Builders of driverless transport vehicles need a compact geared servo motor to drive a wheel fitted directly on its shaft. It must follow speed and position commands from a 24 V amplifier on the vehicle, carry its share of the vehicle's weight, and keep the vehicle standing when the power is off. It bolts to an aluminium plate about 250 mm square and runs in factory air up to 40 °C, with dust and splashes.

We expect to sell 2,000 a year. We are a drive builder with our own machining, grinding, winding and assembly. Regular suppliers cover gears, castings, forgings, mouldings, sheet metal, extrusions, pressed and sintered parts, circuit boards, heat treatment, coatings and catalogue components.

| Target or limit | Value |
|---|---|
| Supply | 24 V |
| Continuous output | 12.1 N m at 300 rpm |
| Peak output | 24 N m for 3 s |
| Motor turns per output turn | 10 |
| Backlash at the output | 12 arcmin at most |
| Load at mid-shaft | 90 kg (900 N) radially |
| Axial load | 1,000 N either way |
| Holding torque, power off | 16 N m at least |
| Length over all | 285 mm at most |
| Body diameter, connectors excepted | 80 mm at most |
| Height over capped connectors | 110 mm at most |
| Mass | 3.6 kg at most |
| Winding | class F, 155 °C |
| Protection | IP54 |

Fixed interfaces:
- Mounting face: 52 mm pilot standing out 4 mm; four M5 threads, 8 mm deep, on a 62 mm circle.
- Shaft: 16 mm by 28 mm, its tip 36 mm before the mounting face, with a 5 x 5 x 25 key and an M5 centre thread.
- Connectors: one M23 socket for power and one for signals. The amplifier reads A, B and index as 5 V differential signals, the rotor's absolute angle, and a PT1000.

## Design

**What the wheel asks of the drive**

The output is 12.1 N m × 31.4 rad/s = 380 W. With 95% assumed for the gears, the motor gives 1.27 N m at 3,000 rpm, and 2.53 N m at the peak. The wheel load acts 22 mm before the mounting face, so the output bearing carries a large tilting moment.

**Decisions**

1. **Gears on the shaft's own axis.** An offset pair with a 6 mm pinion needs a 60 mm wheel and 33 mm between axes. A 58 mm motor would then reach 62 mm from the shaft, where 40 mm is allowed. One planetary stage stays coaxial: sun 12, planets 48 and a fixed ring of 108 teeth give 1 + 108/12 = 10. Module 0.5 puts the ring's roots at 54.85 mm. Module 0.6 with the same walls would make the drum 81 mm across. Three planets leave 1.4 mm between their tips; four would collide.

2. **Tooth loads and backlash.** At the peak each planet pin takes 24/(3 × 0.015) = 533 N. That bends its 7 mm shank at 107 MPa, with the load 6.85 mm from the carrier. The sun's 5 mm shank sees 102 MPa in shear. Sun, planets and pins are case-hardened 16MnCr5. Half a pin's load, 267 N, presses the sun's flanks at about 1,000 MPa and bends its roots at about 180; this steel endures about 1,500 and 430. The ring is 42CrMo4 as sold, at 30 HRC, and can be broached right through. Each mesh has 0.028 mm of play and the needles 0.01 mm. At the output that is (0.028 + 0.028)/2 + 0.01 = 0.038 mm on a 15 mm radius, or 8.7 arcmin.

3. **The output bearing is the pilot.** Two 6006 bearings measure 55 mm outside and cannot enter a 52 mm pilot. A double-row bearing, 30 x 52 x 22, can: its outer ring stands 4 mm out of the drum and centres the motor itself. A push reaches the bearing through the shaft's circlip, whose groove sees about 15 MPa at 1,000 N, and a shoulder in the drum takes it. A 1 mm snap ring, half in the bearing and half in the drum, takes a pull; 1,000 N shears its wire at about 6 MPa. The shaft and carrier are one piece. Counting only the 13 mm left under the keyway, the peak twists it at about 56 MPa.

4. **The ring gear is also the neck.** It is shrunk into the C45 drum, so its 21.5 N m reaction goes straight to the mounting face. At the least interference, 0.022 mm, the grip is about 4 MPa where the drum has its full diameter. Those 11.5 mm alone hold about 32 N m at a friction of 0.12. A dowel clocks the ring. Its free end slides on the front shield and takes four radial M4 screws, which see only the motor's own 2.5 N m and its weight. The 55 mm bore lets the planets (54.6 mm over all three) enter from the rear.

5. **A long, slim motor.** The stator has a 30 mm bore and a 63 mm stack. The rated shear at the bore is 1.27/(2π × 0.015² × 0.063) = 14 kPa, modest for a motor without a fan. A 24 mm bore at the same shear needs a 98 mm stack and makes the motor 291 mm long. Nine teeth face six poles. Two rows of magnets stand 10° apart, half the 20° cogging period. A glass band holds them, with 0.5 mm of air outside it.

6. **A winding for 24 V.** The estimated torque constant is 0.056 N m/A warm: 23 A rated, 46 A at the peak. At 3,000 rpm the voltage between lines peaks at 14.4 V, which leaves room for the drops. Each tooth has 37 turns of 0.71 mm wire; three coils in parallel make a phase, in delta. Each coil carries 4.4 A through about 0.36 Ω hot, so nine lose about 64 W. A ring board makes the connections.

7. **Housing section.** A plain 58 mm square is 82 mm across its corners. Notching them brings the section inside 70 mm, keeps about 2 mm round the stator and saves some 130 g. The remaining lobes hold the end screws.

8. **Brake between winding and rear bearing.** A permanent-magnet brake of 2 N m holds 20 N m at the output through the gears. The rear 6000 bearing locates the rotor right beside it, clamped by the brake's flange, so warmth in the long aluminium housing does not open the 0.2 mm gap. The front 6001 floats under a 40 N wave spring.

9. **Angle feedback.** An optical disc would need a clean room of its own beside brake dust. A magnet on the shaft's end and a Hall chip 1 mm away do not. The board is to send A, B, index and the angle's pulse width as differential pairs; the line driver this needs is not drawn.

10. **Leads past a spinning armature.** Three 4 mm² leads run from the ring board to the rear. A moulded guide carries them in an outside trough, walled off from the armature. They then lie round a cast shroud, which gives 60 mm of slack for fitting the socket. Brake and sensor leads have 40 mm in hairpins. The earth lead has a screw of its own.

**How the pieces are made**

- Turned and ground: drum, ring gear, output shaft, pins, rotor shaft. Bearing shoulders on the shafts have undercuts for the wheel.
- Hobbed: planets and sun. Bores and shank are ground with the piece held on its pitch circle, so the teeth run true.
- Turned and milled: front shield, in 6061.
- Extruded: stator housing, in 6063, because its section is constant.
- Die-cast: rear housing, in A380, with 1° of draft outside and one slide for the socket holes.
- Stamped: 180 sheets of 0.35 mm per stator.
- Moulded: end insulators in PPS-GF40 for the winding's heat; lead guide in PBT-GF30; dust caps in TPE.
- Sintered: two rotor cores.
- Cut from sheet: lid, gasket and labels.
- Bent from spring wire: snap ring. Turned from brass: magnet holder. Etched: both circuit boards.
- Bought: bearings, brake, magnets, sockets, seals, circlips, keys, screws.

**Order of assembly and service**

1. Bond the stack, insulate and wind it, and solder the ring board. Drop the stator into the housing at 200 °C.
2. Fit seal, O-ring, shim and wave spring to the front shield and screw it on. Slide in the lead guide.
3. Build the rotor with sun, bearings, brake and rear housing. Set the brake gap with a feeler in the open and lock the hub.
4. Thread the leads through their window, insert the rotor from the rear and screw up.
5. Latch the contacts in the sockets, screw these down and lay the slack. Fit encoder magnet, board and earth, set the zero, and close the lid.
6. Drop the ring gear into the drum at 190 °C. Press in the output bearing, then add shaft, planets and circlips.
7. Grease the gearhead, slide it over the sun and drive the four radial screws.

The gearhead comes off by those four screws, and the encoder is reached under the lid.

**Check against the brief**

| Target | Verdict |
|---|---|
| 24 V, 12.1 N m at 300 rpm | To be tested; 23 A by estimate |
| 24 N m for 3 s | Shafts, pins and teeth carry it; current and heating to be tested |
| Ratio 10 | Met |
| Backlash 12 arcmin | 8.7 at nominal sizes; to be tested |
| 900 N at mid-shaft | Shaft bends at about 52 MPa at the keyway's end, counting 13 mm; even tripled for the notch, that is well below the 450 or so that 42CrMo4 endures in reversed bending; bearing life to be tested |
| 1,000 N axially | Snap ring and circlip carry it; bearing to be tested |
| Holding 16 N m | 20 N m by the brake's catalogue torque; its magnets weaken with heat, so the maker must confirm 1.6 N m in a hot motor |
| Length 285 mm | Met, 255.4 mm |
| Body 80 mm | 70 mm, but the raised pads under the connectors reach 40.7 mm from the axis, where 40 mm is allowed; unless the buyer agrees to count them as connectors, their outer edges must be bevelled |
| Height 110 mm | Met, 100 mm |
| Mass 3.6 kg | 3.2 kg estimated; to be weighed |
| Winding 155 °C | About 132 °C estimated; to be tested |
| IP54 | A seal, gasket or press fit at every joint; to be tested |
| Mounting face, shaft, sockets | Met |
| 5 V differential signals | Missed until the encoder board has its line driver |

Trade-offs I accept, and points still open:
- The output bearing's snap ring cannot be released, so the drum, its ring gear and the bearing are replaced together. The bearing's groove is a special order.
- With the bearing's rows taken as plain supports 9 mm apart, the front one carries 900 × 33.5/9 = 3,350 N. Its maker must confirm the life.
- The low backlash leaves each mesh only about 0.04 mm of centre distance, so the pin holes and the front bearing seat are held to 0.02 mm.
- At the tightest stator fit, 0.17 mm, the housing wall reaches about 217 MPa and may yield slightly, as 6063-T6 is sure only to 170. The grip remains, but the sheets' upper limit must come down from +0.06 to +0.02 mm before release, which gives about 165 MPa.
- The encoder board may reach about 122 °C when stalled, close to the 125 °C grade of its parts. Unless a stall test in 40 °C air shows more room, the standstill current must be cut or parts of a higher grade chosen. The plug's rating is still to be confirmed.

design.py (build123d, millimetres) builds the pieces and their assembly, and ends with product, the parts list, where each made piece names the folder of its shop programs. Its other words: bodies: what moves as one, the first standing still; joins: how the copies of a body hold; joints: a tree, each at 0 in the pose drawn; couples: gears, screws, belts and cables; cables: drawn only; order: each copy with the way it comes from, and how far; show: about six seconds of the product at work; stands: false if it is held, hung or bolted down; mounted: what a wall, door or bench holds; planet: wheels on a carrier; in_place: wound, tied or threaded where it sits; yearly: how many are made in a year; spec: the ratings, loads, sizes and flows of such a product; drives: what moves each axis; tools: tool points with their payload; tolerances: datums, sizes and fits that matter, by piece. Part 1 of 2:

FILE: design.py
"""Geared servo motor: 58 mm frame, 24 V, holding brake, magnetic encoder and a 10:1 planetary gearhead.

A station is the distance behind the mounting face. Coaxial pieces are built along their own z, which points
to the rear, with y up and x toward the power socket's side. Turned outlines are (diameter, z[, chamfer]).
"""

import functools
import math

from build123d import *


# Fits, on the diameter. Those that carry the drive have their limits under "tolerances".
SLIP = 0.04  # clearance of a spigot
NECK_PLAY = 0.02  # of the gearhead on the shield's nose, which centres the sun
GEAR_POSITION = 0.02  # of the pins' holes to the output journal, and of the front bearing's seat to the nose
NEEDLE_PLAY = 0.01  # of a planet on its needles; the pins are graded to it
PRESS = 0.03  # interference of a ground pin or seat in a reamed hole
SUN_PRESS = 0.02  # of the sun's ground shank in its ground bore
SNUG = 0.02  # of a key (P9), of the dowel and of a needle cup (N6)
SHRINK = 0.05  # interference of the ring gear, which drops into the bare drum at 190 C
HOT_SHRINK = 0.1  # of the stator, which must hold in warm aluminium
STATOR_LIMITS = [-0.02, 0.06]  # of the sheets' outside, which grows as the die wears
SEAT = 0.01  # a shaft under a bearing, k5; the play of a motor bearing in its seat, H6
BORE_SEAT = 0.025  # the ground bore round the output bearing, N6
EDGE = 0.3  # broken edge
LEAD = 0.5  # lead-in chamfer
RELIEF_W, RELIEF = 1.3, 0.4  # undercut at a ground shoulder: width, and depth on the diameter

# Gearing: 1 + 108 / 12 = 10
MODULE, PRESSURE_ANGLE = 0.5, 20
SUN_TEETH, PLANET_TEETH, RING_TEETH = 12, 48, 108
SHIFT = 0.4  # of the sun; the planets and the ring have the opposite
THINNING = 0.014  # of every tooth: with the needles' play, 9 arcmin of backlash at the output
RING_CLOSING = 0.01  # the shrink fit narrows the ring's gaps by this, and they are cut so much wider
ROOT_ROUND = 0.12  # the height of the rounded bottom of a gap
PLANETS, PLANET_W = 3, 12.5
ORBIT = MODULE * (SUN_TEETH + PLANET_TEETH) / 2
RATIO = 1 + RING_TEETH / SUN_TEETH
SUN_TIP = MODULE * (SUN_TEETH + 2 + 2 * SHIFT)
PLANET_TIP = MODULE * (PLANET_TEETH + 2 - 2 * SHIFT)
RING_TIP = MODULE * (RING_TEETH - 1.6 - 2 * SHIFT)
RING_ROOT = MODULE * (RING_TEETH + 2.5 - 2 * SHIFT)

# Ball bearings: bore, outside, width, ball, circle of the balls, number of balls
PILOT_BEARING = (30, 52, 22, 5.5, 42, 15)  # 30BD5222: its outer ring is the 52 mm pilot of the mounting face
PILOT_ROWS = (6.5, 15.5)  # its two rows of balls
PILOT_GROOVE = (49.73, 1.35, 2.46)  # ISO 464 snap ring groove: root, width, distance from the rear face
FRONT_BEARING = (12, 28, 8, 4.8, 20, 7)  # 6001: it floats, and passes the stator's bore
REAR_BEARING = (10, 26, 8, 4.8, 18, 7)  # 6000: it locates the rotor, next to the brake
BEARING_SEAL_T, BEARING_SEAL_SUNK = 1, 0.4

# Circlips: groove diameter, groove width, thickness, lug height, back width, plier hole, gap
OUTPUT_CLIP = (28.6, 1.6, 1.5, 5, 3.5, 2, 4.2)  # DIN 471 30 x 1.5
ROTOR_CLIP = (11.5, 1.1, 1, 3.3, 1.8, 1.7, 3.3)  # DIN 471 12 x 1
TAIL_CLIP = (9.6, 1.1, 1, 3.3, 1.8, 1.5, 2.4)  # DIN 471 10 x 1
PIN_CLIP = (7.6, 0.9, 0.8, 3.2, 1.5, 1.2, 1.8)  # DIN 471 8 x 0.8
OUTPUT_CLIP_ANGLE = 20

# Gear drum
DRUM_D, DRUM_L, DRUM_CONE_L, DRUM_LIP_D = 70, 32, 7, 61.2
PILOT_H, PILOT_LEAD = 4, 0.8
MOUNT_PCD, MOUNT_THREAD, MOUNT_DEPTH, MOUNT_HOLES = 62, 5, 8, 4
RIB_AT, RIB_D = PILOT_BEARING[2] - PILOT_H, 47  # the shoulder behind the output bearing
DOWEL_D, DOWEL_L, DOWEL_IN, DOWEL_R, DOWEL_ANGLE = 2.5, 6, 3, 28.6, 45  # clocks the ring gear

# The snap ring lies sunk in the output bearing's groove while that is pressed in, and springs half-way out into the drum's
SNAP_WIRE, SNAP_ARC, SNAP_GROOVE_D, SNAP_GROOVE_W, SNAP_GROOVE_AT = 1, 345, 53.1, 1.1, 14.4
SNAP_R = (SNAP_GROOVE_D - SNAP_WIRE) / 2

# Ring gear, whose rear end is the neck
NECK_D, RING_AT, RING_L = 60, 20, 31
NECK_BORE, RING_CLEAR_D = 55, 55.2  # both clear the roots: the broach runs through, and the planets go in from the rear
RING_TEETH_FROM, RING_TEETH_TO = 5.5, 18.8
RING_SLOT_W, RING_SLOT_DEPTH, RING_SLOT_LEAD = DOWEL_D + 0.05, 3.5, 1
NECK_CORD, NECK_GROOVE_D, NECK_GROOVE_W, NECK_GROOVE_Z = 1, 56.5, 1.3, 20.4  # the O-ring between the grease and the screws
NECK_SCREW_AT, NECK_SCREWS, NECK_SCREW_SUNK, NECK_HOLE = 45.6, 4, 0.25, 4.8

# Output shaft and carrier
SHAFT_D, SHAFT_L, SHAFT_OUT, SHAFT_FILLET, SHAFT_CHAMFER = 16, 28, 36, 0.6, 0.8
TIP_THREAD, TIP_DEPTH, TIP_CONE_D = 5, 12.5, 8  # centre hole DIN 332 DS M5
KEY, KEY_FROM, KEY_DEPTH, KEY_ANGLE = (5, 25), 1.5, 3, 120  # DIN 6885 A 5 x 5 x 25
SHOULDER_Z = SHAFT_OUT + RIB_AT
SHOULDER_D, SHOULDER_L, CARRIER_D, CARRIER_T, CENTRE_D = 35, 0.5, 46, 7, 4
OUTPUT_L = SHOULDER_Z + SHOULDER_L + CARRIER_T
CARRIER_AT = OUTPUT_L - SHAFT_OUT

# Planet pins, needle bearings and sun
NEEDLE_BEARING = (8, 12, 10, 1.5, 15)  # HK0810: bore, outside, width, needle, needles
WASHER_D, WASHER_T, END_PLAY = 14, 0.5, 0.2
PIN_SHANK_D, PIN_SHANK_L, PIN_HOLE_DEPTH, PIN_END = 7, 5.4, 6.1, 2
PIN_L = PLANET_W + 2 * WASHER_T + END_PLAY
PLANET_AT = CARRIER_AT + WASHER_T + END_PLAY / 2
SUN_W, SUN_SHANK_D, SUN_SHANK_L, SUN_FILLET = 15, 5, 13, 0.6
SUN_NOSE = (4.2, 1.6)  # the tapered end that finds its way between the planets: diameter, length

# Motor section: a square whose corners are notched
FRAME, NOTCH_AT, NOTCH_R, CORNER_R = 58, 18.7, 6, 0.8
AXIS_HEIGHT = DRUM_D / 2
STATOR_D, SPIGOT_L = 54, 4.5
ORING_BORE, ORING_CORD, ORING_ROOT, ORING_W, ORING_LAND = 51, 1.5, 51.6, 2.15, 1

# Front shield
SHIELD_AT, SHIELD_T = RING_AT + RING_L, 7.5
SHIELD_FACE_D, SHIELD_CONE_ANGLE = 57.6, 30
SHIELD_SCREW, SHIELD_RECESS_D, SHIELD_RECESS_Z = (26.2, 15.8), 6.1, 3.5
SHIELD_NOSE, RIM_BORE, RIM_H, RIM_LEAD = 11.9, 49, 2.5, (54.2, 1)  # the nose ends in a rim round the planets' pins
LIP_SEAL = (12, 22, 7)
SEAL_Z, SEAL_STOP_D, FRONT_SEAT_Z, SHIELD_BOSS_D, SHIELD_L = -1.7, 20, 1, 38, 15
WAVE_WASHER, SHIM_T = (23, 27.6, 0.3, 1.4), 0.2  # bore, outside, sheet, height

# Stator housing and labels
HOUSING_AT, HOUSING_L = SHIELD_AT + SHIELD_T, 122.5
HOUSING_BORE, REAR_SEAT_L, HOUSING_TAP_DEPTH = 53, 5.5, 8.5
REAR_SCREW = (26.2, 14)
NAMEPLATE, WARNING_LABEL, LABEL_FROM, LABEL_T, LABEL_R = (68, 35), (39, 19), 2, 0.1, 2

# Stator
SLOTS, SHEETS, SHEET_T, STACK_AT = 9, 180, 0.35, 74
STACK_L = SHEETS * SHEET_T
STATOR_BORE, TOOTH_W, SHOE_AT, YOKE_R, SLOT_MOUTH = 30, 5, 16.1, 24.4, 2.2
PEGS, PEG_R, PEG_HOLE, PEG_D, PEG_L = 3, 24.8, 1.7, 1.5, 1.5
LINER_T, LINER_OVER = 0.25, 1
INSULATOR_D, INSULATOR_T, INSULATOR_R, COLLAR_T, COLLAR_H, GUARD_H = 52.4, 1.5, 1, 1.4, 7.5, 3
TAB_W, TAB_T, TAB_OVER, TAB_ANGLE = 3, 1.1, 1.2, 60
TURNS, WIRE_D, ENAMELLED_D, NEEDLE_LANE = 37, 0.71, 0.77, 1.6  # the lane between two coils stays free for a winding needle of 1.4
COIL_END = (17.1, 2)
BOARD_T, BOARD_BORE, COIL_HOLE, PHASE_HOLE, SENSOR_HOLE = 1.6, 30.4, 1.15, 2.7, 2.2
PHASE_R, PHASE_ANGLES = 23.2, (158, 140, 122)
SENSOR, SENSOR_R, SENSOR_ANGLE = (2.1, 1.54, 6), 22.6, 100
BOARD_AT = STACK_AT + STACK_L + COLLAR_H

# The lead guide walls the stator's leads off from the brake's armature
GUIDE_D, GUIDE_L, GUIDE_WALL, GUIDE_DRAFT = 52.7, 23.8, 1, 0.5
TROUGH_ANGLES, TROUGH_DEPTH, TROUGH_LIP_R = (103, 130, 157), 5.3, 2
FINGER_ANGLES, FINGER_W, GUIDE_PLAY = (45, 225, 315), 8, 0.2

# Rotor
POLES, ROWS, SKEW = 6, 2, 10
CORE_D, CORE_BORE, CORE_L, CORE_RIB_W, CORE_RIB_H = 22.6, 14, STACK_L / ROWS, 1.5, 0.6
MAGNET_T, MAGNET_EDGE_T, MAGNET_L, GLUE, BAND_T = 3, 1.1, 31, 0.03, 0.2
ROTOR_AT, ROTOR_L, ROTOR_COLLAR_D, ROTOR_WAIST_D, ROTOR_NOSE, ROTOR_CENTRE_D = 41, 149, 16, 13.8, (10.6, 1.8), 6.4
SEAL_TRACK_D = LIP_SEAL[0] - 0.05  # the bearing passes it without scoring it
ROTOR_KEY, ROTOR_KEY_DEPTH = (4, 10), 2.5  # DIN 6885 A 4 x 4 x 10

# Brake
BRAKE_BODY_L, HUB_BORE, HUB_D, HUB_COLLAR_D, HUB_L, ARMATURE_FROM, ARMATURE_TO = 19.5, 12, 18, 20, 19, 6.5, 12.5
BRAKE_GAP, HUB_ROOM = 0.2, 0.8  # the hub is slid against a feeler in the gap, and locked by two set screws
SET_SCREW, SET_SCREW_Z, SET_SCREW_ANGLES = (3, 4), 3.2, (120, 240)  # ISO 4026
BRAKE_D, BRAKE_BORE, BRAKE_FLANGE_T, BRAKE_SCREW_R, BRAKE_SCREWS = 38, 21, 3, 22.5, 4
BRAKE_COIL, BRAKE_OUTLET = (26, 34, 12), (4.4, 4, 24)  # coil: bore, outside, depth; outlet: width, length, reach
BRAKE_OUTLET_ANGLE = 62.5

# Rear housing: bearing shield and feedback housing in one die casting
REAR_AT, REAR_L, PARTING, DRAFT = HOUSING_AT + HOUSING_L, 34.5, 13, 1
STOCK, CAST_R = 0.5, 0.5  # left on the faces that are machined; radius of the inside corners
CHANNEL_D = 6  # the open channels of the four long screws
CHANNEL_MOUTH = (3.6, 5.1)
PAD, PAD_R, PAD_TOP, SOCKET_X, SOCKET_Z, SOCKET_HOLES = 25, 3, 30.5, 14.5, 16, 19.8
WEB_Z, CAVITY_D, INNER_DRAFT, WIRE_HOLE_D, WIRE_HOLE_L = 0.5, 46, 1.5, 15, 2.5
WINDOW_R, WINDOW_W, WINDOW_ANGLES = 22.4, 5, (27, 45, 63)
BEARING_NIP = 0.05  # the rear bearing stands so far out of its seat, and the brake's flange clamps its outer ring
REAR_BEARING_Z = -SPIGOT_L - BEARING_NIP
REAR_SEAT_Z = REAR_BEARING_Z + REAR_BEARING[2]
BOSS_D, BOSS_Z, BOSS_HOLE, LUG_W, LUG_Z, POST_D, POST_R, POST_Z = 35, 6.5, 19, 7, 4.5, 6.5, 13.5, 19
SHROUD_D, SHROUD_Z = 23.5, 16.5  # keeps the leads' slack off the shaft's end
EARTH, EARTH_Z, TAP_DEPTH, SOCKET_TAP_DEPTH = (0, 19.8), 23.5, 6, 4.6
LID_D, LID_EARS, LID_T, LID_SCREW, LID_TAP_DEPTH = 52, (34, 56), 3.04, (12.5, 24), 7.2
GASKET_T, GASKET_BORE, GASKET_GAP = 1, 46, 0.85
BRAKE_BODY_AT = REAR_AT + REAR_BEARING_Z - BRAKE_BODY_L
BRAKE_AT = BRAKE_BODY_AT - BRAKE_GAP - ARMATURE_TO

# Encoder
ENCODER_D, ENCODER_FLAT, ENCODER_ANGLE, ENCODER_GAP = 35, 15, 180, 1
HALL_CHIP, SENSE_MAGNET = (4.4, 5, 1.1), (6, 2.5)
HOLDER_D, HOLDER_SHANK_D, HOLDER_SHANK_L = 9, 5, 6
HOLDER_L = REAR_AT + POST_Z - HALL_CHIP[2] - ENCODER_GAP - ROTOR_AT - ROTOR_L
HEADER, HEADER_Y, HEADER_WAYS, HEADER_PITCH, PLUG_OUT = (12.4, 4.25, 4.25), 9, 10, 1, 2  # Samtec Micro Mate, side entry; way 1 lies at +x

# M23 x 1 flange sockets and their dust caps
SOCKET_THREAD, SOCKET_BASE_D, SOCKET_FLANGE_T, SOCKET_GAP, SOCKET_FLUTE_D = 23, 24.8, 2, 0.5, 12
POWER_H, SIGNAL_H = 32.5, 24
SOCKET_BORE, INSERT_D, SOCKET_DEPTH = 20, 16, 15
CAP_H, CAP_D, CAP_WALL, CAP_RIM_D, CAP_RIM_H, CAP_FLUTES, CAP_FLUTE_D = 19, 25.1, 1.5, 26.6, 3.6, 25, 1.4
CAP_DISH_D, CAP_RECESS, CAP_DISH, CAP_SPOKES, CAP_SPOKE_W, CAP_SPOKE_ANGLE = 10, (13.5, 20), 0.4, 3, 2.8, -30
CAP_EYE, CAP_EYE_R, CAP_PLAIN, CAP_ANGLES = (2.8, 1.2), 13.4, 36, (-25, 200)  # no flute lies nearer to the eye than CAP_PLAIN degrees
CAP_GRIP, CAP_GRIP_L = 0.4, 2

# Screws: thread, length, head diameter, head height, drive. All but the earth screw go in with threadlocker.
NECK_SCREW_SIZE, LID_SCREW_SIZE = (4, 12, 7.5, 2.2, 3.9), (3, 10, 5.6, 1.65, 2.8)  # DIN 965, T20 and T10
SHIELD_SCREW_SIZE, SOCKET_SCREW_SIZE = (3, 10, 5.5, 2.4, 2.8), (2.5, 6, 4.5, 1.85, 2.4)  # ISO 14580, T10 and T8
NECK_SINK_D, LID_SINK_D = (size[0] + 2 * size[3] for size in (NECK_SCREW_SIZE, LID_SCREW_SIZE))  # a countersink that leaves the head flush
LOCK_WASHER = (3.2, 6, 0.4)  # DIN 6798 A, pressed flat
PITCH = {2.5: 0.45, 3: 0.5, 4: 0.7, 5: 0.8}
CLEARANCE = {2.5: 2.8, 3: 3.4}

LOW = (Align.CENTER, Align.CENTER, Align.MIN)
HIGH = (Align.CENTER, Align.CENTER, Align.MAX)


def polar(radius, angle):
    return radius * math.cos(math.radians(angle)), radius * math.sin(math.radians(angle))


def slope(angle):
    return math.tan(math.radians(angle))


def circle_of(radius, count, first=0):
    return [polar(radius, first + 360 * k / count) for k in range(count)]


def mirrored(x, y):
    return [(x, y), (-x, y), (-x, -y), (x, -y)]


def pinwheel(x, y):
    return [(x, -y), (y, x), (-x, y), (-y, -x)]


def chamfered(corners):
    """A turned outline as (radius, z), with its chamfers cut."""
    points, out = [Vector(c[0] / 2, c[1]) for c in corners], []
    for k, (corner, at) in enumerate(zip(corners, points)):
        ends = (points[k - 1], points[(k + 1) % len(points)])
        out += [at + (end - at).normalized() * corner[2] for end in ends] if len(corner) > 2 else [at]
    return [(p.X, p.Y) for p in out]


def turned(corners):
    with BuildSketch(Plane.XZ) as half:
        Polygon(*chamfered(corners), align=None)
    return half.sketch


def undercut(d, start, end):
    """The corners of a groove of diameter d[1] in a face of diameter d[0]."""
    return [(d[0], start), (d[1], start), (d[1], end), (d[0], end)]


def drilled_depth(thread, depth):
    return depth + 1.6 * PITCH[thread]


def tapped(thread, depth):
    """A blind tapped hole, with its mouth at z = 0, running to -z."""
    core, full = thread - PITCH[thread], drilled_depth(thread, depth)
    with BuildPart() as hole:
        revolve(turned([(0, 0), (thread, 0), (thread, -depth), (core, -depth), (core, -full), (0, -full - core / 2 * slope(20))]), Axis.Z)
    return hole.part


def tooth_flank(teeth, shift, thinning, root_d, tip_d, steps=4):
    """One involute flank from root to tip, as (radius, angle from the tooth's middle)."""
    angle = math.radians(PRESSURE_ANGLE)
    base = MODULE * teeth / 2 * math.cos(angle)
    half = (math.pi / 2 + 2 * shift * math.tan(angle) - thinning / MODULE) / teeth + math.tan(angle) - angle
    first, last = (math.sqrt(max((d / 2 / base) ** 2 - 1, 0)) for d in (root_d, tip_d))
    rolls = [first + (last - first) * math.sqrt(k / steps) for k in range(steps + 1)]
    return [(base * math.hypot(1, roll), math.degrees(half - roll + math.atan(roll))) for roll in rolls]


def gear_outline(teeth, shift, thinning, root_d, tip_d, first=0):
    flank, step = tooth_flank(teeth, shift, thinning, root_d + 2 * ROOT_ROUND, tip_d), 360 / teeth
    low, tip, foot = root_d / 2 + ROOT_ROUND, tip_d / 2, flank[0][1]
    with BuildSketch() as outline:
        with BuildLine():
            for middle in (first + k * step for k in range(teeth)):
                for side in (-1, 1):
                    Spline([polar(r, middle + side * a) for r, a in flank])
                    if flank[0][0] > low + 0.01:
                        Line(polar(low, middle + side * foot), polar(flank[0][0], middle + side * foot))
                ThreePointArc([polar(tip, middle + side * flank[-1][1]) for side in (-1, 0, 1)])
                ThreePointArc(polar(low, middle + foot), polar(root_d / 2, middle + step / 2), polar(low, middle + step - foot))
        make_face()
    return outline.sketch


def frame_corners(grow=0):
    """The motor's section as (x, y, radius), counter-clockwise; a negative radius is a notch."""
    half, notch = FRAME / 2 + grow, NOTCH_AT + grow
    quarter = [(half, notch, CORNER_R + grow), (notch, notch, grow - NOTCH_R), (notch, half, CORNER_R + grow)]
    return [(x * c - y * s, x * s + y * c, r) for c, s in ((1, 0), (0, 1), (-1, 0), (0, -1)) for x, y, r in quarter]


def frame_section(grow=0, z=0):
    with BuildSketch(Plane.XY.offset(z)) as section:
        with BuildLine():
            FilletPolyline([c[:2] for c in frame_corners(grow)], radius=[abs(c[2]) for c in frame_corners(grow)], close=True)
        make_face()
    return section.sketch


# ---------------------------------------------------------------- gearhead

DRUM_END = DRUM_L + DRUM_CONE_L
PILOT_SEAT_D = PILOT_BEARING[1] - BORE_SEAT
DRUM_OUTLINE = [
    (PILOT_SEAT_D, 0, PILOT_LEAD), (DRUM_D, 0, EDGE), (DRUM_D, DRUM_L), (DRUM_LIP_D, DRUM_END), (NECK_D, DRUM_END, EDGE),
    (NECK_D, RING_AT), (RIB_D, RING_AT, EDGE), (RIB_D, RIB_AT), (PILOT_SEAT_D, RIB_AT),
    *undercut((PILOT_SEAT_D, SNAP_GROOVE_D), SNAP_GROOVE_AT + SNAP_GROOVE_W, SNAP_GROOVE_AT)]


def make_gear_drum():
    with BuildPart() as drum:
        revolve(turned(DRUM_OUTLINE), Axis.Z)
        with Locations(Plane.XY.reverse()), PolarLocations(MOUNT_PCD / 2, MOUNT_HOLES):
            add(tapped(MOUNT_THREAD, MOUNT_DEPTH), mode=Mode.SUBTRACT)
        with Locations((*polar(DOWEL_R, DOWEL_ANGLE), RING_AT)):
            Cylinder((DOWEL_D - SNUG) / 2, DOWEL_IN + 0.6, align=HIGH, mode=Mode.SUBTRACT)
    return drum.part


def make_snap_ring():
    with BuildPart() as ring:
        with BuildSketch(Plane.XZ):
            with Locations((SNAP_R, 0)):
                Circle(SNAP_WIRE / 2)
        revolve(axis=Axis.Z, revolution_arc=SNAP_ARC)
    return ring.part


RING_OUTLINE = [
    (RING_CLEAR_D, 0, EDGE), (NECK_D + SHRINK, 0, LEAD), (NECK_D + SHRINK, RING_L, LEAD), (NECK_BORE, RING_L, EDGE),
    *undercut((NECK_BORE, NECK_GROOVE_D), NECK_GROOVE_Z + NECK_GROOVE_W, NECK_GROOVE_Z)[:3], (RING_CLEAR_D, NECK_GROOVE_Z), (RING_CLEAR_D, RING_TEETH_TO),
    (RING_TIP, RING_TEETH_TO, EDGE), (RING_TIP, RING_TEETH_FROM, EDGE), (RING_CLEAR_D, RING_TEETH_FROM)]
RING_GAPS = (RING_TEETH, -SHIFT, -THINNING - RING_CLOSING, RING_TIP - 0.4, RING_ROOT)


def radial(radius, z):
    """Where the neck's screws stand: z of each place points outward."""
    return [Rot(0, 0, 360 * k / NECK_SCREWS) * Pos(radius, 0, z) * Rot(0, 90, 0) for k in range(NECK_SCREWS)]


def make_ring_gear():
    with BuildPart() as ring:
        revolve(turned(RING_OUTLINE), Axis.Z)
        extrude(gear_outline(*RING_GAPS, first=180 / RING_TEETH), RING_TEETH_TO + 1, dir=(0, 0, 1), mode=Mode.SUBTRACT)
        with Locations(radial(NECK_D / 2 + LEAD, NECK_SCREW_AT - RING_AT)):
            CounterSinkHole(NECK_HOLE / 2, NECK_SINK_D / 2 + NECK_SCREW_SUNK + LEAD, (NECK_D - NECK_BORE) / 2 + 1, 90)
        with BuildSketch(Plane.YZ.rotated((0, 0, DOWEL_ANGLE))):  # the dowel's slot, whose mouth turns the ring into place
            Rectangle(RING_SLOT_W, 2 * RING_SLOT_DEPTH)
            RegularPolygon(RING_SLOT_W / 2 + RING_SLOT_LEAD, 4)
        extrude(amount=NECK_D, mode=Mode.SUBTRACT)
    return ring.part


JOURNAL_D = PILOT_BEARING[0] + SEAT
CLIP_Z = SHAFT_OUT - PILOT_H - OUTPUT_CLIP[2]
OUTPUT_OUTLINE = [
    (0, 0), (SHAFT_D + SEAT, 0, SHAFT_CHAMFER), (SHAFT_D + SEAT, SHAFT_L), (JOURNAL_D, SHAFT_L, EDGE),
    *undercut((JOURNAL_D, OUTPUT_CLIP[0]), CLIP_Z, CLIP_Z + OUTPUT_CLIP[1]),
    *undercut((JOURNAL_D, PILOT_BEARING[0] - RELIEF), SHOULDER_Z - RELIEF_W, SHOULDER_Z)[:3],
    (SHOULDER_D, SHOULDER_Z), (SHOULDER_D, SHOULDER_Z + SHOULDER_L), (CARRIER_D, SHOULDER_Z + SHOULDER_L, EDGE),
    (CARRIER_D, OUTPUT_L, EDGE), (0, OUTPUT_L)]


def make_output_shaft():
    with BuildPart() as shaft:
        revolve(turned(OUTPUT_OUTLINE), Axis.Z)
        fillet([e for e in shaft.edges().filter_by(GeomType.CIRCLE) if abs(e.arc_center.Z - SHAFT_L) < 0.01 and e.radius < SHAFT_D / 2 + SEAT], SHAFT_FILLET)
        with Locations(Plane.XY.reverse()):
            add(tapped(TIP_THREAD, TIP_DEPTH), mode=Mode.SUBTRACT)
        Cone(TIP_CONE_D / 2, 0, TIP_CONE_D / 2 / slope(30), align=LOW, mode=Mode.SUBTRACT)
        with BuildSketch(Plane.YZ.offset(SHAFT_D / 2 - KEY_DEPTH)):
            with Locations((0, KEY_FROM + KEY[1] / 2)):
                SlotOverall(KEY[1], KEY[0] - SNUG, rotation=90)
        extrude(amount=KEY_DEPTH + 1, mode=Mode.SUBTRACT)
        with Locations((0, 0, OUTPUT_L)):
            Cone(0, CENTRE_D / 2, CENTRE_D / 2 / slope(30), align=HIGH, mode=Mode.SUBTRACT)
            with PolarLocations(ORBIT, PLANETS):
                CounterSinkHole(PIN_SHANK_D / 2, PIN_SHANK_D / 2 + 0.2, PIN_HOLE_DEPTH, 90)
    return shaft.part


PLANET_BORE = NEEDLE_BEARING[1] - SNUG
PLANET_OUTLINE = [(PLANET_BORE, 0, 0.2), (PLANET_TIP, 0, EDGE), (PLANET_TIP, PLANET_W, EDGE), (PLANET_BORE, PLANET_W, 0.2)]


def make_planet():
    with BuildPart() as planet:
        revolve(turned(PLANET_OUTLINE), Axis.Z)
        teeth = gear_outline(PLANET_TEETH, -SHIFT, THINNING, PLANET_TIP - 4.5 * MODULE, PLANET_TIP + 0.1)
        extrude(teeth, PLANET_W, dir=(0, 0, 1), mode=Mode.INTERSECT)
    return planet.part


PIN_OUTLINE = [
    (0, -PIN_SHANK_L), (PIN_SHANK_D + PRESS, -PIN_SHANK_L, EDGE), (PIN_SHANK_D + PRESS, 0), (NEEDLE_BEARING[0], 0),
    *undercut((NEEDLE_BEARING[0], PIN_CLIP[0]), PIN_L, PIN_L + PIN_CLIP[1]), (NEEDLE_BEARING[0], PIN_L + PIN_END, LEAD), (0, PIN_L + PIN_END)]


def make_planet_pin():
    with BuildPart() as pin:
        revolve(turned(PIN_OUTLINE), Axis.Z)
    return pin.part


SUN_OUTLINE = [
    (0, -SUN_W), (SUN_NOSE[0], -SUN_W), (SUN_TIP, SUN_NOSE[1] - SUN_W), (SUN_TIP, 0),
    (SUN_SHANK_D + SUN_PRESS, 0), (SUN_SHANK_D + SUN_PRESS, SUN_SHANK_L, LEAD), (0, SUN_SHANK_L)]


def make_sun_pinion():
    with BuildPart() as sun:
        revolve(turned(SUN_OUTLINE), Axis.Z)
        fillet([e for e in sun.edges().filter_by(GeomType.CIRCLE) if abs(e.arc_center.Z) < 0.01 and e.radius < SUN_SHANK_D / 2 + SUN_PRESS], SUN_FILLET)
        teeth = gear_outline(SUN_TEETH, SHIFT, THINNING, SUN_TIP - 4.5 * MODULE, SUN_TIP + 0.1)
        extrude(teeth, SUN_W, dir=(0, 0, 1), both=True, mode=Mode.INTERSECT)
    return sun.part


# ---------------------------------------------------------------- motor housing

SPIGOT_D = STATOR_D - SLIP
CONE_END_D = 2 * math.hypot(FRAME / 2, NOTCH_AT)
SHIELD_OUTLINE = [
    (LIP_SEAL[1], RIM_H - SHIELD_NOSE, LEAD), (RIM_BORE, RIM_H - SHIELD_NOSE), (RIM_BORE, -SHIELD_NOSE, EDGE), (RIM_LEAD[0], -SHIELD_NOSE),
    (NECK_BORE - NECK_PLAY, RIM_LEAD[1] - SHIELD_NOSE), (NECK_BORE - NECK_PLAY, 0), (SHIELD_FACE_D, 0),
    (CONE_END_D, (CONE_END_D - SHIELD_FACE_D) / 2 * slope(SHIELD_CONE_ANGLE)), (CONE_END_D, SHIELD_T), (SPIGOT_D, SHIELD_T),
    *undercut((SPIGOT_D, ORING_ROOT), SHIELD_T + ORING_LAND, SHIELD_T + ORING_LAND + ORING_W),
    (SPIGOT_D, SHIELD_T + SPIGOT_L, EDGE), (SHIELD_BOSS_D, SHIELD_T + SPIGOT_L), (SHIELD_BOSS_D, SHIELD_L, EDGE),
    (FRONT_BEARING[1] + SEAT, SHIELD_L, 2 * LEAD), (FRONT_BEARING[1] + SEAT, FRONT_SEAT_Z), (SEAL_STOP_D, FRONT_SEAT_Z), (SEAL_STOP_D, SEAL_Z), (LIP_SEAL[1], SEAL_Z)]
NECK_TAP_DEPTH = NECK_SCREW_SIZE[1] + NECK_SCREW_SUNK - (NECK_D - NECK_BORE) / 2 + 1.5


def make_front_shield():
    with BuildPart() as shield:
        revolve(turned(SHIELD_OUTLINE), Axis.Z)
        extrude(frame_section(), SHIELD_L, both=True, mode=Mode.INTERSECT)
        with Locations(radial(NECK_BORE / 2, NECK_SCREW_AT - SHIELD_AT)):
            add(tapped(NECK_SCREW_SIZE[0], NECK_TAP_DEPTH), mode=Mode.SUBTRACT)
        with Locations([Location((x, y, SHIELD_RECESS_Z), (180, 0, 0)) for x, y in pinwheel(*SHIELD_SCREW)]):
            Cylinder(SHIELD_RECESS_D / 2, SHIELD_RECESS_Z + 1, align=LOW, mode=Mode.SUBTRACT)
            Hole(CLEARANCE[SHIELD_SCREW_SIZE[0]] / 2, SHIELD_T - SHIELD_RECESS_Z + 1)
    return shield.part


STATOR_SEAT_L = STACK_AT + STACK_L - HOUSING_AT
HOUSING_INSIDE = [
    (STATOR_D + 2 * EDGE, 0), (STATOR_D, ORING_LAND - 0.2), (STATOR_D, STATOR_SEAT_L), (HOUSING_BORE, STATOR_SEAT_L),
    (HOUSING_BORE, HOUSING_L - REAR_SEAT_L), (STATOR_D, HOUSING_L - REAR_SEAT_L), (STATOR_D, HOUSING_L - ORING_LAND + 0.2), (STATOR_D + 2 * EDGE, HOUSING_L)]


def make_stator_housing():
    with BuildPart() as housing:
        extrude(frame_section(), HOUSING_L, dir=(0, 0, 1))
        revolve(turned([(0, 0), *HOUSING_INSIDE, (0, HOUSING_L)]), Axis.Z, mode=Mode.SUBTRACT)
        with Locations([Location((x, y, 0), (180, 0, 0)) for x, y in pinwheel(*SHIELD_SCREW)] + [Pos(x, y, HOUSING_L) for x, y in mirrored(*REAR_SCREW)]):
            add(tapped(3, HOUSING_TAP_DEPTH), mode=Mode.SUBTRACT)
    return housing.part


def label(size):
    with BuildPart() as foil:
        with BuildSketch():
            RectangleRounded(*size, LABEL_R)
        extrude(amount=LABEL_T)
    return foil.part


def make_nameplate():
    return label(NAMEPLATE)


def make_warning_label():
    return label(WARNING_LABEL)


# ---------------------------------------------------------------- stator


def slot_corners(inset=0):
    """The slot that lies along x, from one lip of its mouth round to the other. The middle three lie on the yoke's arc."""
    c, s = polar(1, 180 / SLOTS)
    shoe, flank, yoke = SHOE_AT + inset, TOOTH_W / 2 + inset, YOKE_R - inset
    lip = (shoe * s - SLOT_MOUTH / 2) / c
    half = [(u * c + v * s, v * c - u * s) for u, v in ((shoe, lip), (shoe, flank), (math.sqrt(yoke**2 - flank**2), flank))]
    return [*half, (yoke, 0), *[(x, -y) for x, y in half[::-1]]]


MOUTH_CORNERS = [(STATOR_BORE / 2 - 1, side * SLOT_MOUTH / 2) for side in (1, -1)]


def slot_wall(inset=0):
    corners = slot_corners(inset)
    with BuildLine() as wall:
        Polyline(*corners[:3])
        ThreePointArc(corners[2:5])
        Polyline(*corners[4:])
    return wall.line


def toothed_ring(outside, bore):
    with BuildSketch() as slot:
        with BuildLine():
            add(slot_wall())
            Polyline(slot_corners()[-1], *MOUTH_CORNERS, slot_corners()[0])
        make_face()
    with BuildSketch() as ring:
        Circle(outside / 2)
        Circle(bore / 2, mode=Mode.SUBTRACT)
        with PolarLocations(0, SLOTS, 180 / SLOTS):
            add(slot.sketch, mode=Mode.SUBTRACT)
    return ring.sketch


def make_stator_lamination():
    with BuildPart() as sheet:
        extrude(toothed_ring(STATOR_D + HOT_SHRINK, STATOR_BORE), SHEET_T)
        with PolarLocations(PEG_R, PEGS):
            Hole(PEG_HOLE / 2)
    return sheet.part


def make_end_insulator():
    lean = (COLLAR_H - INSULATOR_T) * slope(DRAFT)
    collar_bore = INSULATOR_D - 2 * COLLAR_T
    with BuildPart() as insulator:
        plate = toothed_ring(INSULATOR_D, STATOR_BORE + 0.2)
        extrude(plate, INSULATOR_T)
        flanks = [e for e in insulator.edges().group_by(Axis.Z)[-1].filter_by(GeomType.LINE) if e.length > TOOTH_W]
        fillet(flanks, INSULATOR_R)  # where the wire bends over the teeth
        with BuildSketch(Plane.XY.offset(INSULATOR_T)):  # guards keep the end turns out of the bore
            add(plate)
            RegularPolygon(SHOE_AT, SLOTS, major_radius=False, rotation=180 / SLOTS, mode=Mode.INTERSECT)
        extrude(amount=GUARD_H)
        revolve(turned([(collar_bore - 2 * EDGE, INSULATOR_T), (INSULATOR_D, INSULATOR_T), (INSULATOR_D - 2 * lean, COLLAR_H), (collar_bore + 2 * lean, COLLAR_H),
                        (collar_bore, INSULATOR_T + EDGE)]), Axis.Z)
        with Locations((0, 0, COLLAR_H)), PolarLocations((INSULATOR_D - COLLAR_T) / 2 - 0.02, PEGS, TAB_ANGLE):  # tabs clock the winding board and the lead guide
            Box(TAB_T, TAB_W, BOARD_T + TAB_OVER, align=LOW)
        with PolarLocations(PEG_R, PEGS):
            Cylinder(PEG_D / 2, PEG_L, align=HIGH)
    return insulator.part


def make_slot_liner():
    with BuildPart() as liner:
        with BuildSketch():
            with BuildLine():
                add([slot_wall(), slot_wall(LINER_T)])
                for lip in (0, -1):
                    Line(slot_corners()[lip], slot_corners(LINER_T)[lip])
            make_face()
        extrude(amount=STACK_L / 2 + LINER_OVER, both=True)
    return liner.part


def make_coil():
    """The turns round one tooth, drawn as their envelope between the liner and the needle's lane, with both ends. They fill five sixths of it."""
    inside = (TOOTH_W + 2 * LINER_T, STACK_L + 2 * INSULATOR_T)
    c, s = polar(1, 180 / SLOTS)
    with BuildPart() as coil:
        for x in (SHOE_AT + LINER_T, YOKE_R):
            build = (x * s - NEEDLE_LANE / 2) / c - inside[0] / 2
            with BuildSketch(Plane.YZ.offset(x)):
                RectangleRounded(inside[0] + 2 * build, inside[1] + 2 * build, build + INSULATOR_R)
        loft(ruled=True)
        Cylinder(YOKE_R - LINER_T, 2 * STACK_L, rotation=(0, 0, 180), mode=Mode.INTERSECT)
        Box(STATOR_D, *inside, mode=Mode.SUBTRACT)
        with Locations([(COIL_END[0], side * COIL_END[1], inside[1] / 2 + 1) for side in (-1, 1)]):
            Cylinder(ENAMELLED_D / 2, COLLAR_H - INSULATOR_T + BOARD_T, align=LOW)
    return coil.part


def make_winding_sensor():
    with BuildPart() as sensor:
        Box(*SENSOR, align=LOW)
        fillet(sensor.edges().filter_by(Axis.Z), 0.4)
    return sensor.part


def coil_ends(k):
    """Where the start and the finish of coil k pass through the winding board."""
    c, s = polar(1, 360 * k / SLOTS)
    return [(COIL_END[0] * c - y * s, COIL_END[0] * s + y * c) for y in (-COIL_END[1], COIL_END[1])]


BOARD_NOTCH = (2 * COLLAR_T + 0.2, TAB_W + 1.2, 0.5)


def winding_board_outline():
    with BuildSketch() as outline:
        Circle(INSULATOR_D / 2)
        Circle(BOARD_BORE / 2, mode=Mode.SUBTRACT)
        with PolarLocations(INSULATOR_D / 2, PEGS, TAB_ANGLE):
            RectangleRounded(*BOARD_NOTCH, mode=Mode.SUBTRACT)
    return outline.sketch


def make_winding_board():
    with BuildPart() as board:
        extrude(winding_board_outline(), BOARD_T)
        with Locations([end for k in range(SLOTS) for end in coil_ends(k)]):
            Hole(COIL_HOLE / 2)
        with Locations([polar(PHASE_R, angle) for angle in PHASE_ANGLES]):
            Hole(PHASE_HOLE / 2)
        with Locations(polar(SENSOR_R, SENSOR_ANGLE)):
            Hole(SENSOR_HOLE / 2)
    return board.part


GUIDE_AT = BOARD_AT + BOARD_T
FINGER_L = REAR_AT - SPIGOT_L - GUIDE_PLAY - GUIDE_AT - GUIDE_L


def guide_section(inset, z):
    """A round with a trough along its outside, in which the leads lie."""
    radius = GUIDE_D / 2 - inset
    with BuildSketch(Plane.XY.offset(z)) as section:
        Circle(radius)
        SlotArc(Edge.make_three_point_arc(*[polar(GUIDE_D / 2, a) for a in TROUGH_ANGLES]), 2 * (TROUGH_DEPTH + inset), mode=Mode.SUBTRACT)
        fillet([v for v in section.vertices() if v.Y > 1 and math.hypot(v.X, v.Y) > radius - 0.01], TROUGH_LIP_R - inset)
    return section.sketch


def guide_taper(inset=0):
    with BuildPart() as taper:
        loft([guide_section(inset + GUIDE_L * slope(GUIDE_DRAFT), 0), guide_section(inset, GUIDE_L)], ruled=True)
    return taper.part


def make_lead_guide():
    with BuildPart() as guide:
        add(guide_taper())
        add(guide_taper(GUIDE_WALL), mode=Mode.SUBTRACT)
        with BuildSketch(Plane.XY.offset(GUIDE_L)):  # fingers reach between the brake's screws to the rear housing
            with Locations([Rot(0, 0, angle) * Pos(GUIDE_D / 2, 0) for angle in FINGER_ANGLES]):
                Rectangle(FINGER_W, FINGER_W)
            Circle(GUIDE_D / 2, mode=Mode.INTERSECT)
            Circle(GUIDE_D / 2 - GUIDE_WALL, mode=Mode.SUBTRACT)
        extrude(amount=FINGER_L, taper=GUIDE_DRAFT)
        with PolarLocations(GUIDE_D / 2, PEGS, TAB_ANGLE):
            Box(4 * GUIDE_WALL, TAB_W + 2 * GUIDE_PLAY, TAB_OVER + GUIDE_PLAY, align=LOW, mode=Mode.SUBTRACT)
    return guide.part


# ---------------------------------------------------------------- rotor

FRONT_BEARING_AT = SHIELD_AT + FRONT_SEAT_Z + SHIM_T + WAVE_WASHER[3]
NOSE_D, TAIL_D, CORE_SEAT_D, HUB_SEAT_D = FRONT_BEARING[0] + SEAT, REAR_BEARING[0] + SEAT, CORE_BORE + PRESS, HUB_BORE - SLIP / 2
NOSE_CLIP_Z, COLLAR_Z = FRONT_BEARING_AT - ROTOR_CLIP[2] - ROTOR_AT, FRONT_BEARING_AT + FRONT_BEARING[2] - ROTOR_AT
CORE_Z, HUB_Z, TAIL_Z = STACK_AT - ROTOR_AT, BRAKE_AT - ROTOR_AT, REAR_AT + REAR_BEARING_Z - ROTOR_AT
TAIL_CLIP_Z = TAIL_Z + REAR_BEARING[2]
ROTOR_OUTLINE = [
    (0, 0), (ROTOR_NOSE[0], 0), (SEAL_TRACK_D, ROTOR_NOSE[1]), (SEAL_TRACK_D, NOSE_CLIP_Z), *undercut((NOSE_D, ROTOR_CLIP[0]), NOSE_CLIP_Z, NOSE_CLIP_Z + ROTOR_CLIP[1])[1:],
    *undercut((NOSE_D, FRONT_BEARING[0] - RELIEF), COLLAR_Z - RELIEF_W, COLLAR_Z)[:3], (ROTOR_COLLAR_D, COLLAR_Z, 0.2), (ROTOR_COLLAR_D, CORE_Z),
    *undercut((CORE_SEAT_D, CORE_BORE - RELIEF), CORE_Z, CORE_Z + RELIEF_W)[1:], (CORE_SEAT_D, CORE_Z + STACK_L), (ROTOR_WAIST_D, CORE_Z + STACK_L + 1),
    (ROTOR_WAIST_D, HUB_Z - HUB_ROOM), (HUB_SEAT_D, HUB_Z - HUB_ROOM), (HUB_SEAT_D, TAIL_Z, 0.2), *undercut((TAIL_D, REAR_BEARING[0] - RELIEF), TAIL_Z, TAIL_Z + RELIEF_W)[1:],
    *undercut((TAIL_D, TAIL_CLIP[0]), TAIL_CLIP_Z, TAIL_CLIP_Z + TAIL_CLIP[1]), (TAIL_D, ROTOR_L, LEAD), (0, ROTOR_L)]
ROTOR_BORES = ((SUN_SHANK_D, SUN_SHANK_L + 1.5), (HOLDER_SHANK_D, HOLDER_SHANK_L + 1.5))


def reamed(d, depth):
    """A blind reamed hole, running to -z. Its mouth at z = 0 is a centre of 60 degrees, which clears the sun's fillet."""
    with BuildPart() as hole:
        revolve(turned([(0, 0), (ROTOR_CENTRE_D, 0), (d, (d - ROTOR_CENTRE_D) / 2 / slope(30)), (d, -depth), (0, -depth - d / 2 * slope(20))]), Axis.Z)
    return hole.part


def make_rotor_shaft():
    with BuildPart() as shaft:
        revolve(turned(ROTOR_OUTLINE), Axis.Z)
        for end, bore in zip((Plane.XY.reverse(), Plane.XY.offset(ROTOR_L)), ROTOR_BORES):
            with Locations(end):
                add(reamed(*bore), mode=Mode.SUBTRACT)
        with BuildSketch(Plane.YZ.offset(HUB_BORE / 2 - ROTOR_KEY_DEPTH)):
            with Locations((0, HUB_Z + HUB_L / 2)):
                SlotOverall(ROTOR_KEY[1], ROTOR_KEY[0] - SNUG, rotation=90)
        extrude(amount=ROTOR_KEY_DEPTH + 1, mode=Mode.SUBTRACT)
    return shaft.part


def core_section():
    with BuildSketch() as section:
        Circle(CORE_D / 2)
        with PolarLocations(CORE_D / 2, POLES, 180 / POLES):  # ribs space the magnets
            RectangleRounded(2 * CORE_RIB_H, CORE_RIB_W, 0.3)
    return section.sketch


CORE_OUTLINE = [(CORE_BORE, 0, EDGE), (CORE_D + 4 * CORE_RIB_H, 0), (CORE_D + 4 * CORE_RIB_H, CORE_L), (CORE_BORE, CORE_L, EDGE)]


def make_rotor_core():
    with BuildPart() as core:
        revolve(turned(CORE_OUTLINE), Axis.Z)
        extrude(core_section(), CORE_L, mode=Mode.INTERSECT)
    return core.part


def make_rotor_magnet():
    """Crowned: its edges are a third as thick as its middle."""
    inner = CORE_D / 2 + GLUE
    half = 180 / POLES - math.degrees(math.asin((CORE_RIB_W / 2 + GLUE) / inner))
    edge = inner + MAGNET_EDGE_T
    with BuildPart() as magnet:
        with BuildSketch():
            with BuildLine():
                ThreePointArc([polar(inner, a) for a in (-half, 0, half)])
                ThreePointArc(polar(edge, -half), (CORE_D / 2 + MAGNET_T, 0), polar(edge, half))
                for a in (-half, half):
                    Line(polar(inner, a), polar(edge, a))
            make_face()
        extrude(amount=MAGNET_L / 2, both=True)
    return magnet.part


def tube(bore, outside, length):
    with BuildPart() as part:
        with BuildSketch():
            Circle(outside / 2)
            Circle(bore / 2, mode=Mode.SUBTRACT)
        extrude(amount=length)
    return part.part


def make_rotor_band():
    return tube(CORE_D + 2 * MAGNET_T, CORE_D + 2 * MAGNET_T + 2 * BAND_T, STACK_L)


HOLDER_OUTLINE = [
    (0, -HOLDER_SHANK_L), (HOLDER_SHANK_D - GLUE, -HOLDER_SHANK_L, EDGE), (HOLDER_SHANK_D - GLUE, 0), (HOLDER_D, 0), (HOLDER_D, HOLDER_L, EDGE),
    (SENSE_MAGNET[0] + 2 * GLUE, HOLDER_L, 0.2), (SENSE_MAGNET[0] + 2 * GLUE, HOLDER_L - SENSE_MAGNET[1]), (0, HOLDER_L - SENSE_MAGNET[1])]


def make_magnet_holder():
    with BuildPart() as holder:
        revolve(turned(HOLDER_OUTLINE), Axis.Z)
    return holder.part


# ---------------------------------------------------------------- rear housing

CAST_FRONT, CAST_BACK = -SPIGOT_L - STOCK, REAR_L + STOCK
PAD_HOLES = [(side * SOCKET_X + dx, SOCKET_Z + dz) for side in (1, -1) for dx, dz in mirrored(SOCKET_HOLES / 2, SOCKET_HOLES / 2)]
BRAKE_HOLES = circle_of(BRAKE_SCREW_R, BRAKE_SCREWS)
POSTS = circle_of(POST_R, 2, ENCODER_ANGLE)


def drafted(d, z, length, angle=INNER_DRAFT):
    """A cone that is d across at z and grows by its draft over length, which may be negative."""
    with BuildPart() as cone:
        revolve(turned([(0, z), (d, z), (d + 2 * abs(length) * slope(angle), z + length), (0, z + length)]), Axis.Z)
    return cone.part


@functools.cache
def rear_skin():
    """The outside as cast, drafted both ways from the parting line, with a pad for each socket."""
    crown = PARTING * slope(DRAFT)
    lean = lambda z: abs(z - PARTING) * slope(DRAFT)
    ends = (SOCKET_Z - PAD / 2, PARTING, SOCKET_Z + PAD / 2)
    with BuildPart() as pad:
        with BuildSketch(Plane.XZ.offset(-FRAME / 4)) as plan:
            Polygon(*[(PAD / 2 - lean(z), z) for z in ends], *[(lean(z) - PAD / 2, z) for z in ends[::-1]], align=None)
            fillet([v for v in plan.vertices() if abs(v.Y - PARTING) > 1], PAD_R)
        extrude(amount=-FRAME / 2)
        with BuildSketch(Plane.YZ):
            Polygon((0, 0), (0, REAR_L), *[(PAD_TOP + STOCK + crown - lean(z), z) for z in (REAR_L, PARTING, 0)], align=None)
        extrude(amount=PAD, both=True, mode=Mode.INTERSECT)
    with BuildPart() as skin:
        loft([frame_section(crown - lean(z), z) for z in (-STOCK, PARTING, CAST_BACK)], ruled=True)
        with Locations((SOCKET_X, 0), (-SOCKET_X, 0)):
            add(pad.part)
        add(drafted(STATOR_D + 2 * STOCK, CAST_FRONT, SPIGOT_L + STOCK))
    return skin.part

@functools.cache
def rear_cavity():
    """The encoder's room, less the bearing boss with its shroud, the board's posts and the screw bosses."""
    with BuildPart() as room:
        add(drafted(CAVITY_D, WEB_Z, CAST_BACK - WEB_Z))
        add([drafted(BOSS_D, BOSS_Z, -BOSS_Z), drafted(SHROUD_D, SHROUD_Z, -SHROUD_Z)], mode=Mode.SUBTRACT)
        fillet([e for e in room.edges().filter_by(GeomType.CIRCLE) if abs(e.arc_center.Z - BOSS_Z) < 0.01 and e.radius < BOSS_D / 2 - 1], CAST_R)
        add(drafted(BOSS_HOLE, BOSS_Z, SHROUD_Z))
        with Locations(POSTS):
            add(drafted(POST_D, POST_Z, -POST_Z), mode=Mode.SUBTRACT)
        with BuildSketch(Plane.XY.offset(LUG_Z)):  # three ribs from the boss to the wall, and the earth boss, take the brake's screws
            with PolarLocations(BRAKE_SCREW_R, 3, 180, 270):
                Rectangle(2 * LUG_W, LUG_W)
        extrude(amount=-LUG_Z, taper=-INNER_DRAFT, mode=Mode.SUBTRACT)
        with BuildSketch(Plane.XY.offset(EARTH_Z)):  # the earth boss joins the wall and the bearing boss
            SlotCenterPoint(Vector(EARTH) * 1.3, Vector(EARTH), POST_D + 1)
        extrude(amount=-EARTH_Z, taper=-INNER_DRAFT, mode=Mode.SUBTRACT)
        fillet(room.edges().group_by(Axis.Z)[0], CAST_R)
    return room.part


@functools.cache
def rear_front_cores():
    """The rough bearing seat and a window for the leads under each socket."""
    with BuildPart() as window:
        for z in (CAST_FRONT, PARTING):
            with BuildSketch(Plane.XY.offset(z)):
                SlotArc(Edge.make_three_point_arc(*[polar(WINDOW_R, a) for a in WINDOW_ANGLES]), WINDOW_W - 2 * (z - CAST_FRONT) * slope(DRAFT))
        loft(ruled=True)
    with BuildPart() as cores:
        add(drafted(REAR_BEARING[1] - 3 * STOCK, REAR_SEAT_Z - STOCK, CAST_FRONT - REAR_SEAT_Z + STOCK))
        add(drafted(BOSS_HOLE, BOSS_Z, -BOSS_Z))
        with PolarLocations(0, 2, 0, 180):
            add(window.part)
    return cores.part


@functools.cache
def rear_top_cores(top=PAD_TOP + 2):
    """The two holes under the sockets, drawn out toward the front for the bends of the leads."""
    with BuildPart() as cores:
        with BuildSketch(Plane.XZ):
            with Locations([(side * SOCKET_X, SOCKET_Z - WIRE_HOLE_L / 2) for side in (1, -1)]):
                SlotCenterToCenter(WIRE_HOLE_L, WIRE_HOLE_D - 2 * PAD_TOP * slope(DRAFT), rotation=90)
        extrude(amount=-top, taper=-DRAFT)
        add(drafted(CAVITY_D, WEB_Z, CAST_BACK - WEB_Z), mode=Mode.SUBTRACT)
    return cores.part


@functools.cache
def rear_casting():
    with BuildPart() as channel:
        for z, width in zip((PARTING, CAST_BACK), CHANNEL_MOUTH):
            with BuildSketch(Plane.XY.offset(z)):
                Rectangle(CHANNEL_D, width, align=(Align.MIN, Align.CENTER))
        loft(ruled=True)
        add(drafted(CHANNEL_D, PARTING, CAST_BACK - PARTING, 0.75 * DRAFT))
    with BuildPart() as casting:
        add(rear_skin())
        add([rear_cavity(), rear_front_cores(), rear_top_cores()], mode=Mode.SUBTRACT)
        with Locations([Location((x, y, 0), 180 * (x < 0)) for x, y in mirrored(*REAR_SCREW)]):
            add(channel.part, mode=Mode.SUBTRACT)
    return casting.part


REAR_TURNED = [
    (BOSS_HOLE, REAR_SEAT_Z), (REAR_BEARING[1] + SEAT, REAR_SEAT_Z), (REAR_BEARING[1] + SEAT, -SPIGOT_L, LEAD), (SPIGOT_D, -SPIGOT_L, EDGE),
    *undercut((SPIGOT_D, ORING_ROOT), -ORING_LAND - ORING_W, -ORING_LAND), (SPIGOT_D, 0), (CONE_END_D + 2, 0)]


def make_rear_housing():
    with BuildPart() as housing:
        add(rear_casting())
        revolve(turned([(0, CAST_FRONT - 1), (0, REAR_SEAT_Z), *REAR_TURNED, (CONE_END_D + 2, CAST_FRONT - 1)]), Axis.Z, mode=Mode.SUBTRACT)
        split(bisect_by=Plane.XY.offset(REAR_L), keep=Keep.BOTTOM)
        split(bisect_by=Plane.XZ.offset(-PAD_TOP), keep=Keep.TOP)
        with Locations(mirrored(*REAR_SCREW)):
            Cylinder(CLEARANCE[3] / 2, PARTING + 1, align=LOW, mode=Mode.SUBTRACT)
        with Locations([Location((x, y, -SPIGOT_L), (180, 0, 0)) for x, y in BRAKE_HOLES] + [Pos(x, y, POST_Z) for x, y in POSTS] + [Pos(*EARTH, EARTH_Z)]):
            add(tapped(3, TAP_DEPTH), mode=Mode.SUBTRACT)
        with Locations([Pos(x, y, REAR_L) for x, y in mirrored(*LID_SCREW)]):
            add(tapped(3, LID_TAP_DEPTH), mode=Mode.SUBTRACT)
        with Locations([Location((x, PAD_TOP, z), (-90, 0, 0)) for x, z in PAD_HOLES]):
            add(tapped(2.5, SOCKET_TAP_DEPTH), mode=Mode.SUBTRACT)
    return housing.part


def lid_outline():
    with BuildSketch() as outline:
        Circle(LID_D / 2)
        Rectangle(*LID_EARS)
        fillet(outline.vertices(), 4)
    return outline.sketch


def make_rear_lid():
    with BuildPart() as lid:
        extrude(lid_outline(), LID_T)
        with Locations([(x, y, LID_T) for x, y in mirrored(*LID_SCREW)]):
            CounterSinkHole(CLEARANCE[3] / 2, LID_SINK_D / 2, counter_sink_angle=90)
    return lid.part


def make_lid_gasket():
    with BuildPart() as gasket:
        extrude(lid_outline(), GASKET_T)
        Hole(GASKET_BORE / 2)
        with Locations(mirrored(*LID_SCREW)):
            Hole(CLEARANCE[3] / 2)
    return gasket.part


def encoder_outline():
    with BuildSketch() as outline:
        Circle(ENCODER_D / 2)
        with Locations((0, -ENCODER_FLAT)):  # clears the earth boss, and lets the board in one way only
            Rectangle(ENCODER_D, ENCODER_D, align=(Align.CENTER, Align.MAX), mode=Mode.SUBTRACT)
    return outline.sketch


def make_encoder_board():
    with BuildPart() as board:
        extrude(encoder_outline(), BOARD_T)
        with PolarLocations(POST_R, 2):
            Hole(3.2 / 2)
    return board.part


CAP_BORE = SOCKET_THREAD - CAP_GRIP
CAP_RIM_Z = CAP_H - CAP_RIM_H


def cap_room():
    """The inside of a dust cap: it grips the end of the M23 thread."""
    grip_z = CAP_H - CAP_WALL - CAP_GRIP_L
    with BuildPart() as room:
        revolve(turned([(0, 0), (SOCKET_THREAD + 0.48, 0), (SOCKET_THREAD + 0.06, grip_z - 1), (CAP_BORE, grip_z), (CAP_BORE, CAP_H - CAP_WALL), (0, CAP_H - CAP_WALL)]), Axis.Z)
        fillet(room.edges().group_by(Axis.Z)[-1], LEAD)
    return room.part


def make_dust_cap():
    with BuildPart() as cap:
        add(drafted(CAP_D, 0, CAP_RIM_Z, 0.75 * DRAFT))
        with BuildSketch(Plane.XY.offset(CAP_RIM_Z)):  # the rim runs out into the eye for a tether
            rim, eye = (d / 2 + CAP_RIM_H * slope(DRAFT) for d in (CAP_RIM_D, CAP_EYE[0]))
            touch = math.degrees(math.acos((rim - eye) / CAP_EYE_R))
            (x0, y0), (x1, y1) = polar(rim, touch), polar(eye, touch)
            Circle(rim)
            Polygon((x0, -y0), (CAP_EYE_R + x1, -y1), (CAP_EYE_R + x1, y1), (x0, y0), align=None)
            with Locations((CAP_EYE_R, 0)):
                Circle(eye)
        extrude(amount=CAP_RIM_H, taper=DRAFT)
        with PolarLocations(CAP_RIM_D / 2 + 0.2, CAP_FLUTES, CAP_PLAIN, 360 - 2 * CAP_PLAIN, endpoint=True):
            add(drafted(CAP_FLUTE_D, CAP_RIM_Z, CAP_RIM_H, DRAFT), mode=Mode.SUBTRACT)
        with Locations((CAP_EYE_R, 0)):
            add(drafted(CAP_EYE[1], CAP_RIM_Z, CAP_RIM_H, DRAFT), mode=Mode.SUBTRACT)
        with BuildSketch(Plane.XY.offset(CAP_H)):  # a dish in the middle, and a sunk ring that spokes cross
            Circle(CAP_RECESS[1] / 2)
            Circle(CAP_RECESS[0] / 2, mode=Mode.SUBTRACT)
            with PolarLocations(CAP_RECESS[1] / 2, CAP_SPOKES, CAP_SPOKE_ANGLE):
                Rectangle(CAP_RECESS[1] / 2, CAP_SPOKE_W, mode=Mode.SUBTRACT)
            Circle(CAP_DISH_D / 2)
        extrude(amount=-CAP_DISH, mode=Mode.SUBTRACT)
        add(cap_room(), mode=Mode.SUBTRACT)
    return cap.part


# ---------------------------------------------------------------- bought parts


def seal_seat(size):
    """The diameters between which a bearing's seal or shield lies."""
    _, outside, _, ball, pitch, _ = size
    return pitch - 0.62 * ball, 0.6 * (pitch + 0.72 * ball) + 0.4 * outside


def bearing_ring(size, outer, rows=(), groove=None):
    bore, outside, width, ball, pitch, _ = size
    d0, d1 = (pitch + 0.72 * ball, outside) if outer else (bore, seal_seat(size)[0])
    with BuildPart() as ring:
        with BuildSketch(Plane.XZ) as half:
            with Locations(((d0 + d1) / 4, width / 2)):
                Rectangle((d1 - d0) / 2, width)
            fillet(half.vertices().group_by(Axis.X)[-1 if outer else 0], min(0.04 * width + 0.1, 1))
            with Locations([(pitch / 2, z) for z in rows or [width / 2]]):
                Circle(ball / 2 + 0.015, mode=Mode.SUBTRACT)
            with Locations((pitch / 2, 0), (pitch / 2, width)):
                Rectangle(seal_seat(size)[1] - pitch, 2 * (BEARING_SEAL_SUNK + BEARING_SEAL_T), mode=Mode.SUBTRACT if outer else Mode.PRIVATE)
            if groove:
                with Locations((groove[0] / 2, width - groove[2])):
                    Rectangle(outside, groove[1], align=(Align.MIN, Align.MAX), mode=Mode.SUBTRACT)
        revolve(axis=Axis.Z)
    return ring.part


def bearing_balls(size):
    """One row, with its middle on z = 0."""
    ball, pitch, count = size[3:]
    with BuildPart() as balls:
        with Locations((0, 0, -0.4)):
            add(tube(pitch - 0.35 * ball, pitch + 0.35 * ball, 0.8))  # the cage
        with PolarLocations(pitch / 2, count):
            Sphere(ball / 2)
    return balls.part


def bearing_seal(size):
    inner, outer = seal_seat(size)
    return tube(inner + 0.04, outer, BEARING_SEAL_T)


def make_needle_cup():
    bore, outside, width, needle, _ = NEEDLE_BEARING
    wall = (outside - bore) / 2 - needle
    with BuildPart() as cup:
        Cylinder(outside / 2, width)
        fillet(cup.edges().filter_by(GeomType.CIRCLE), 0.8 * wall)
        Cylinder(outside / 2 - wall, width - 2 * wall, mode=Mode.SUBTRACT)
        Cylinder(bore / 2 + 0.2 * needle, width, mode=Mode.SUBTRACT)
    return cup.part
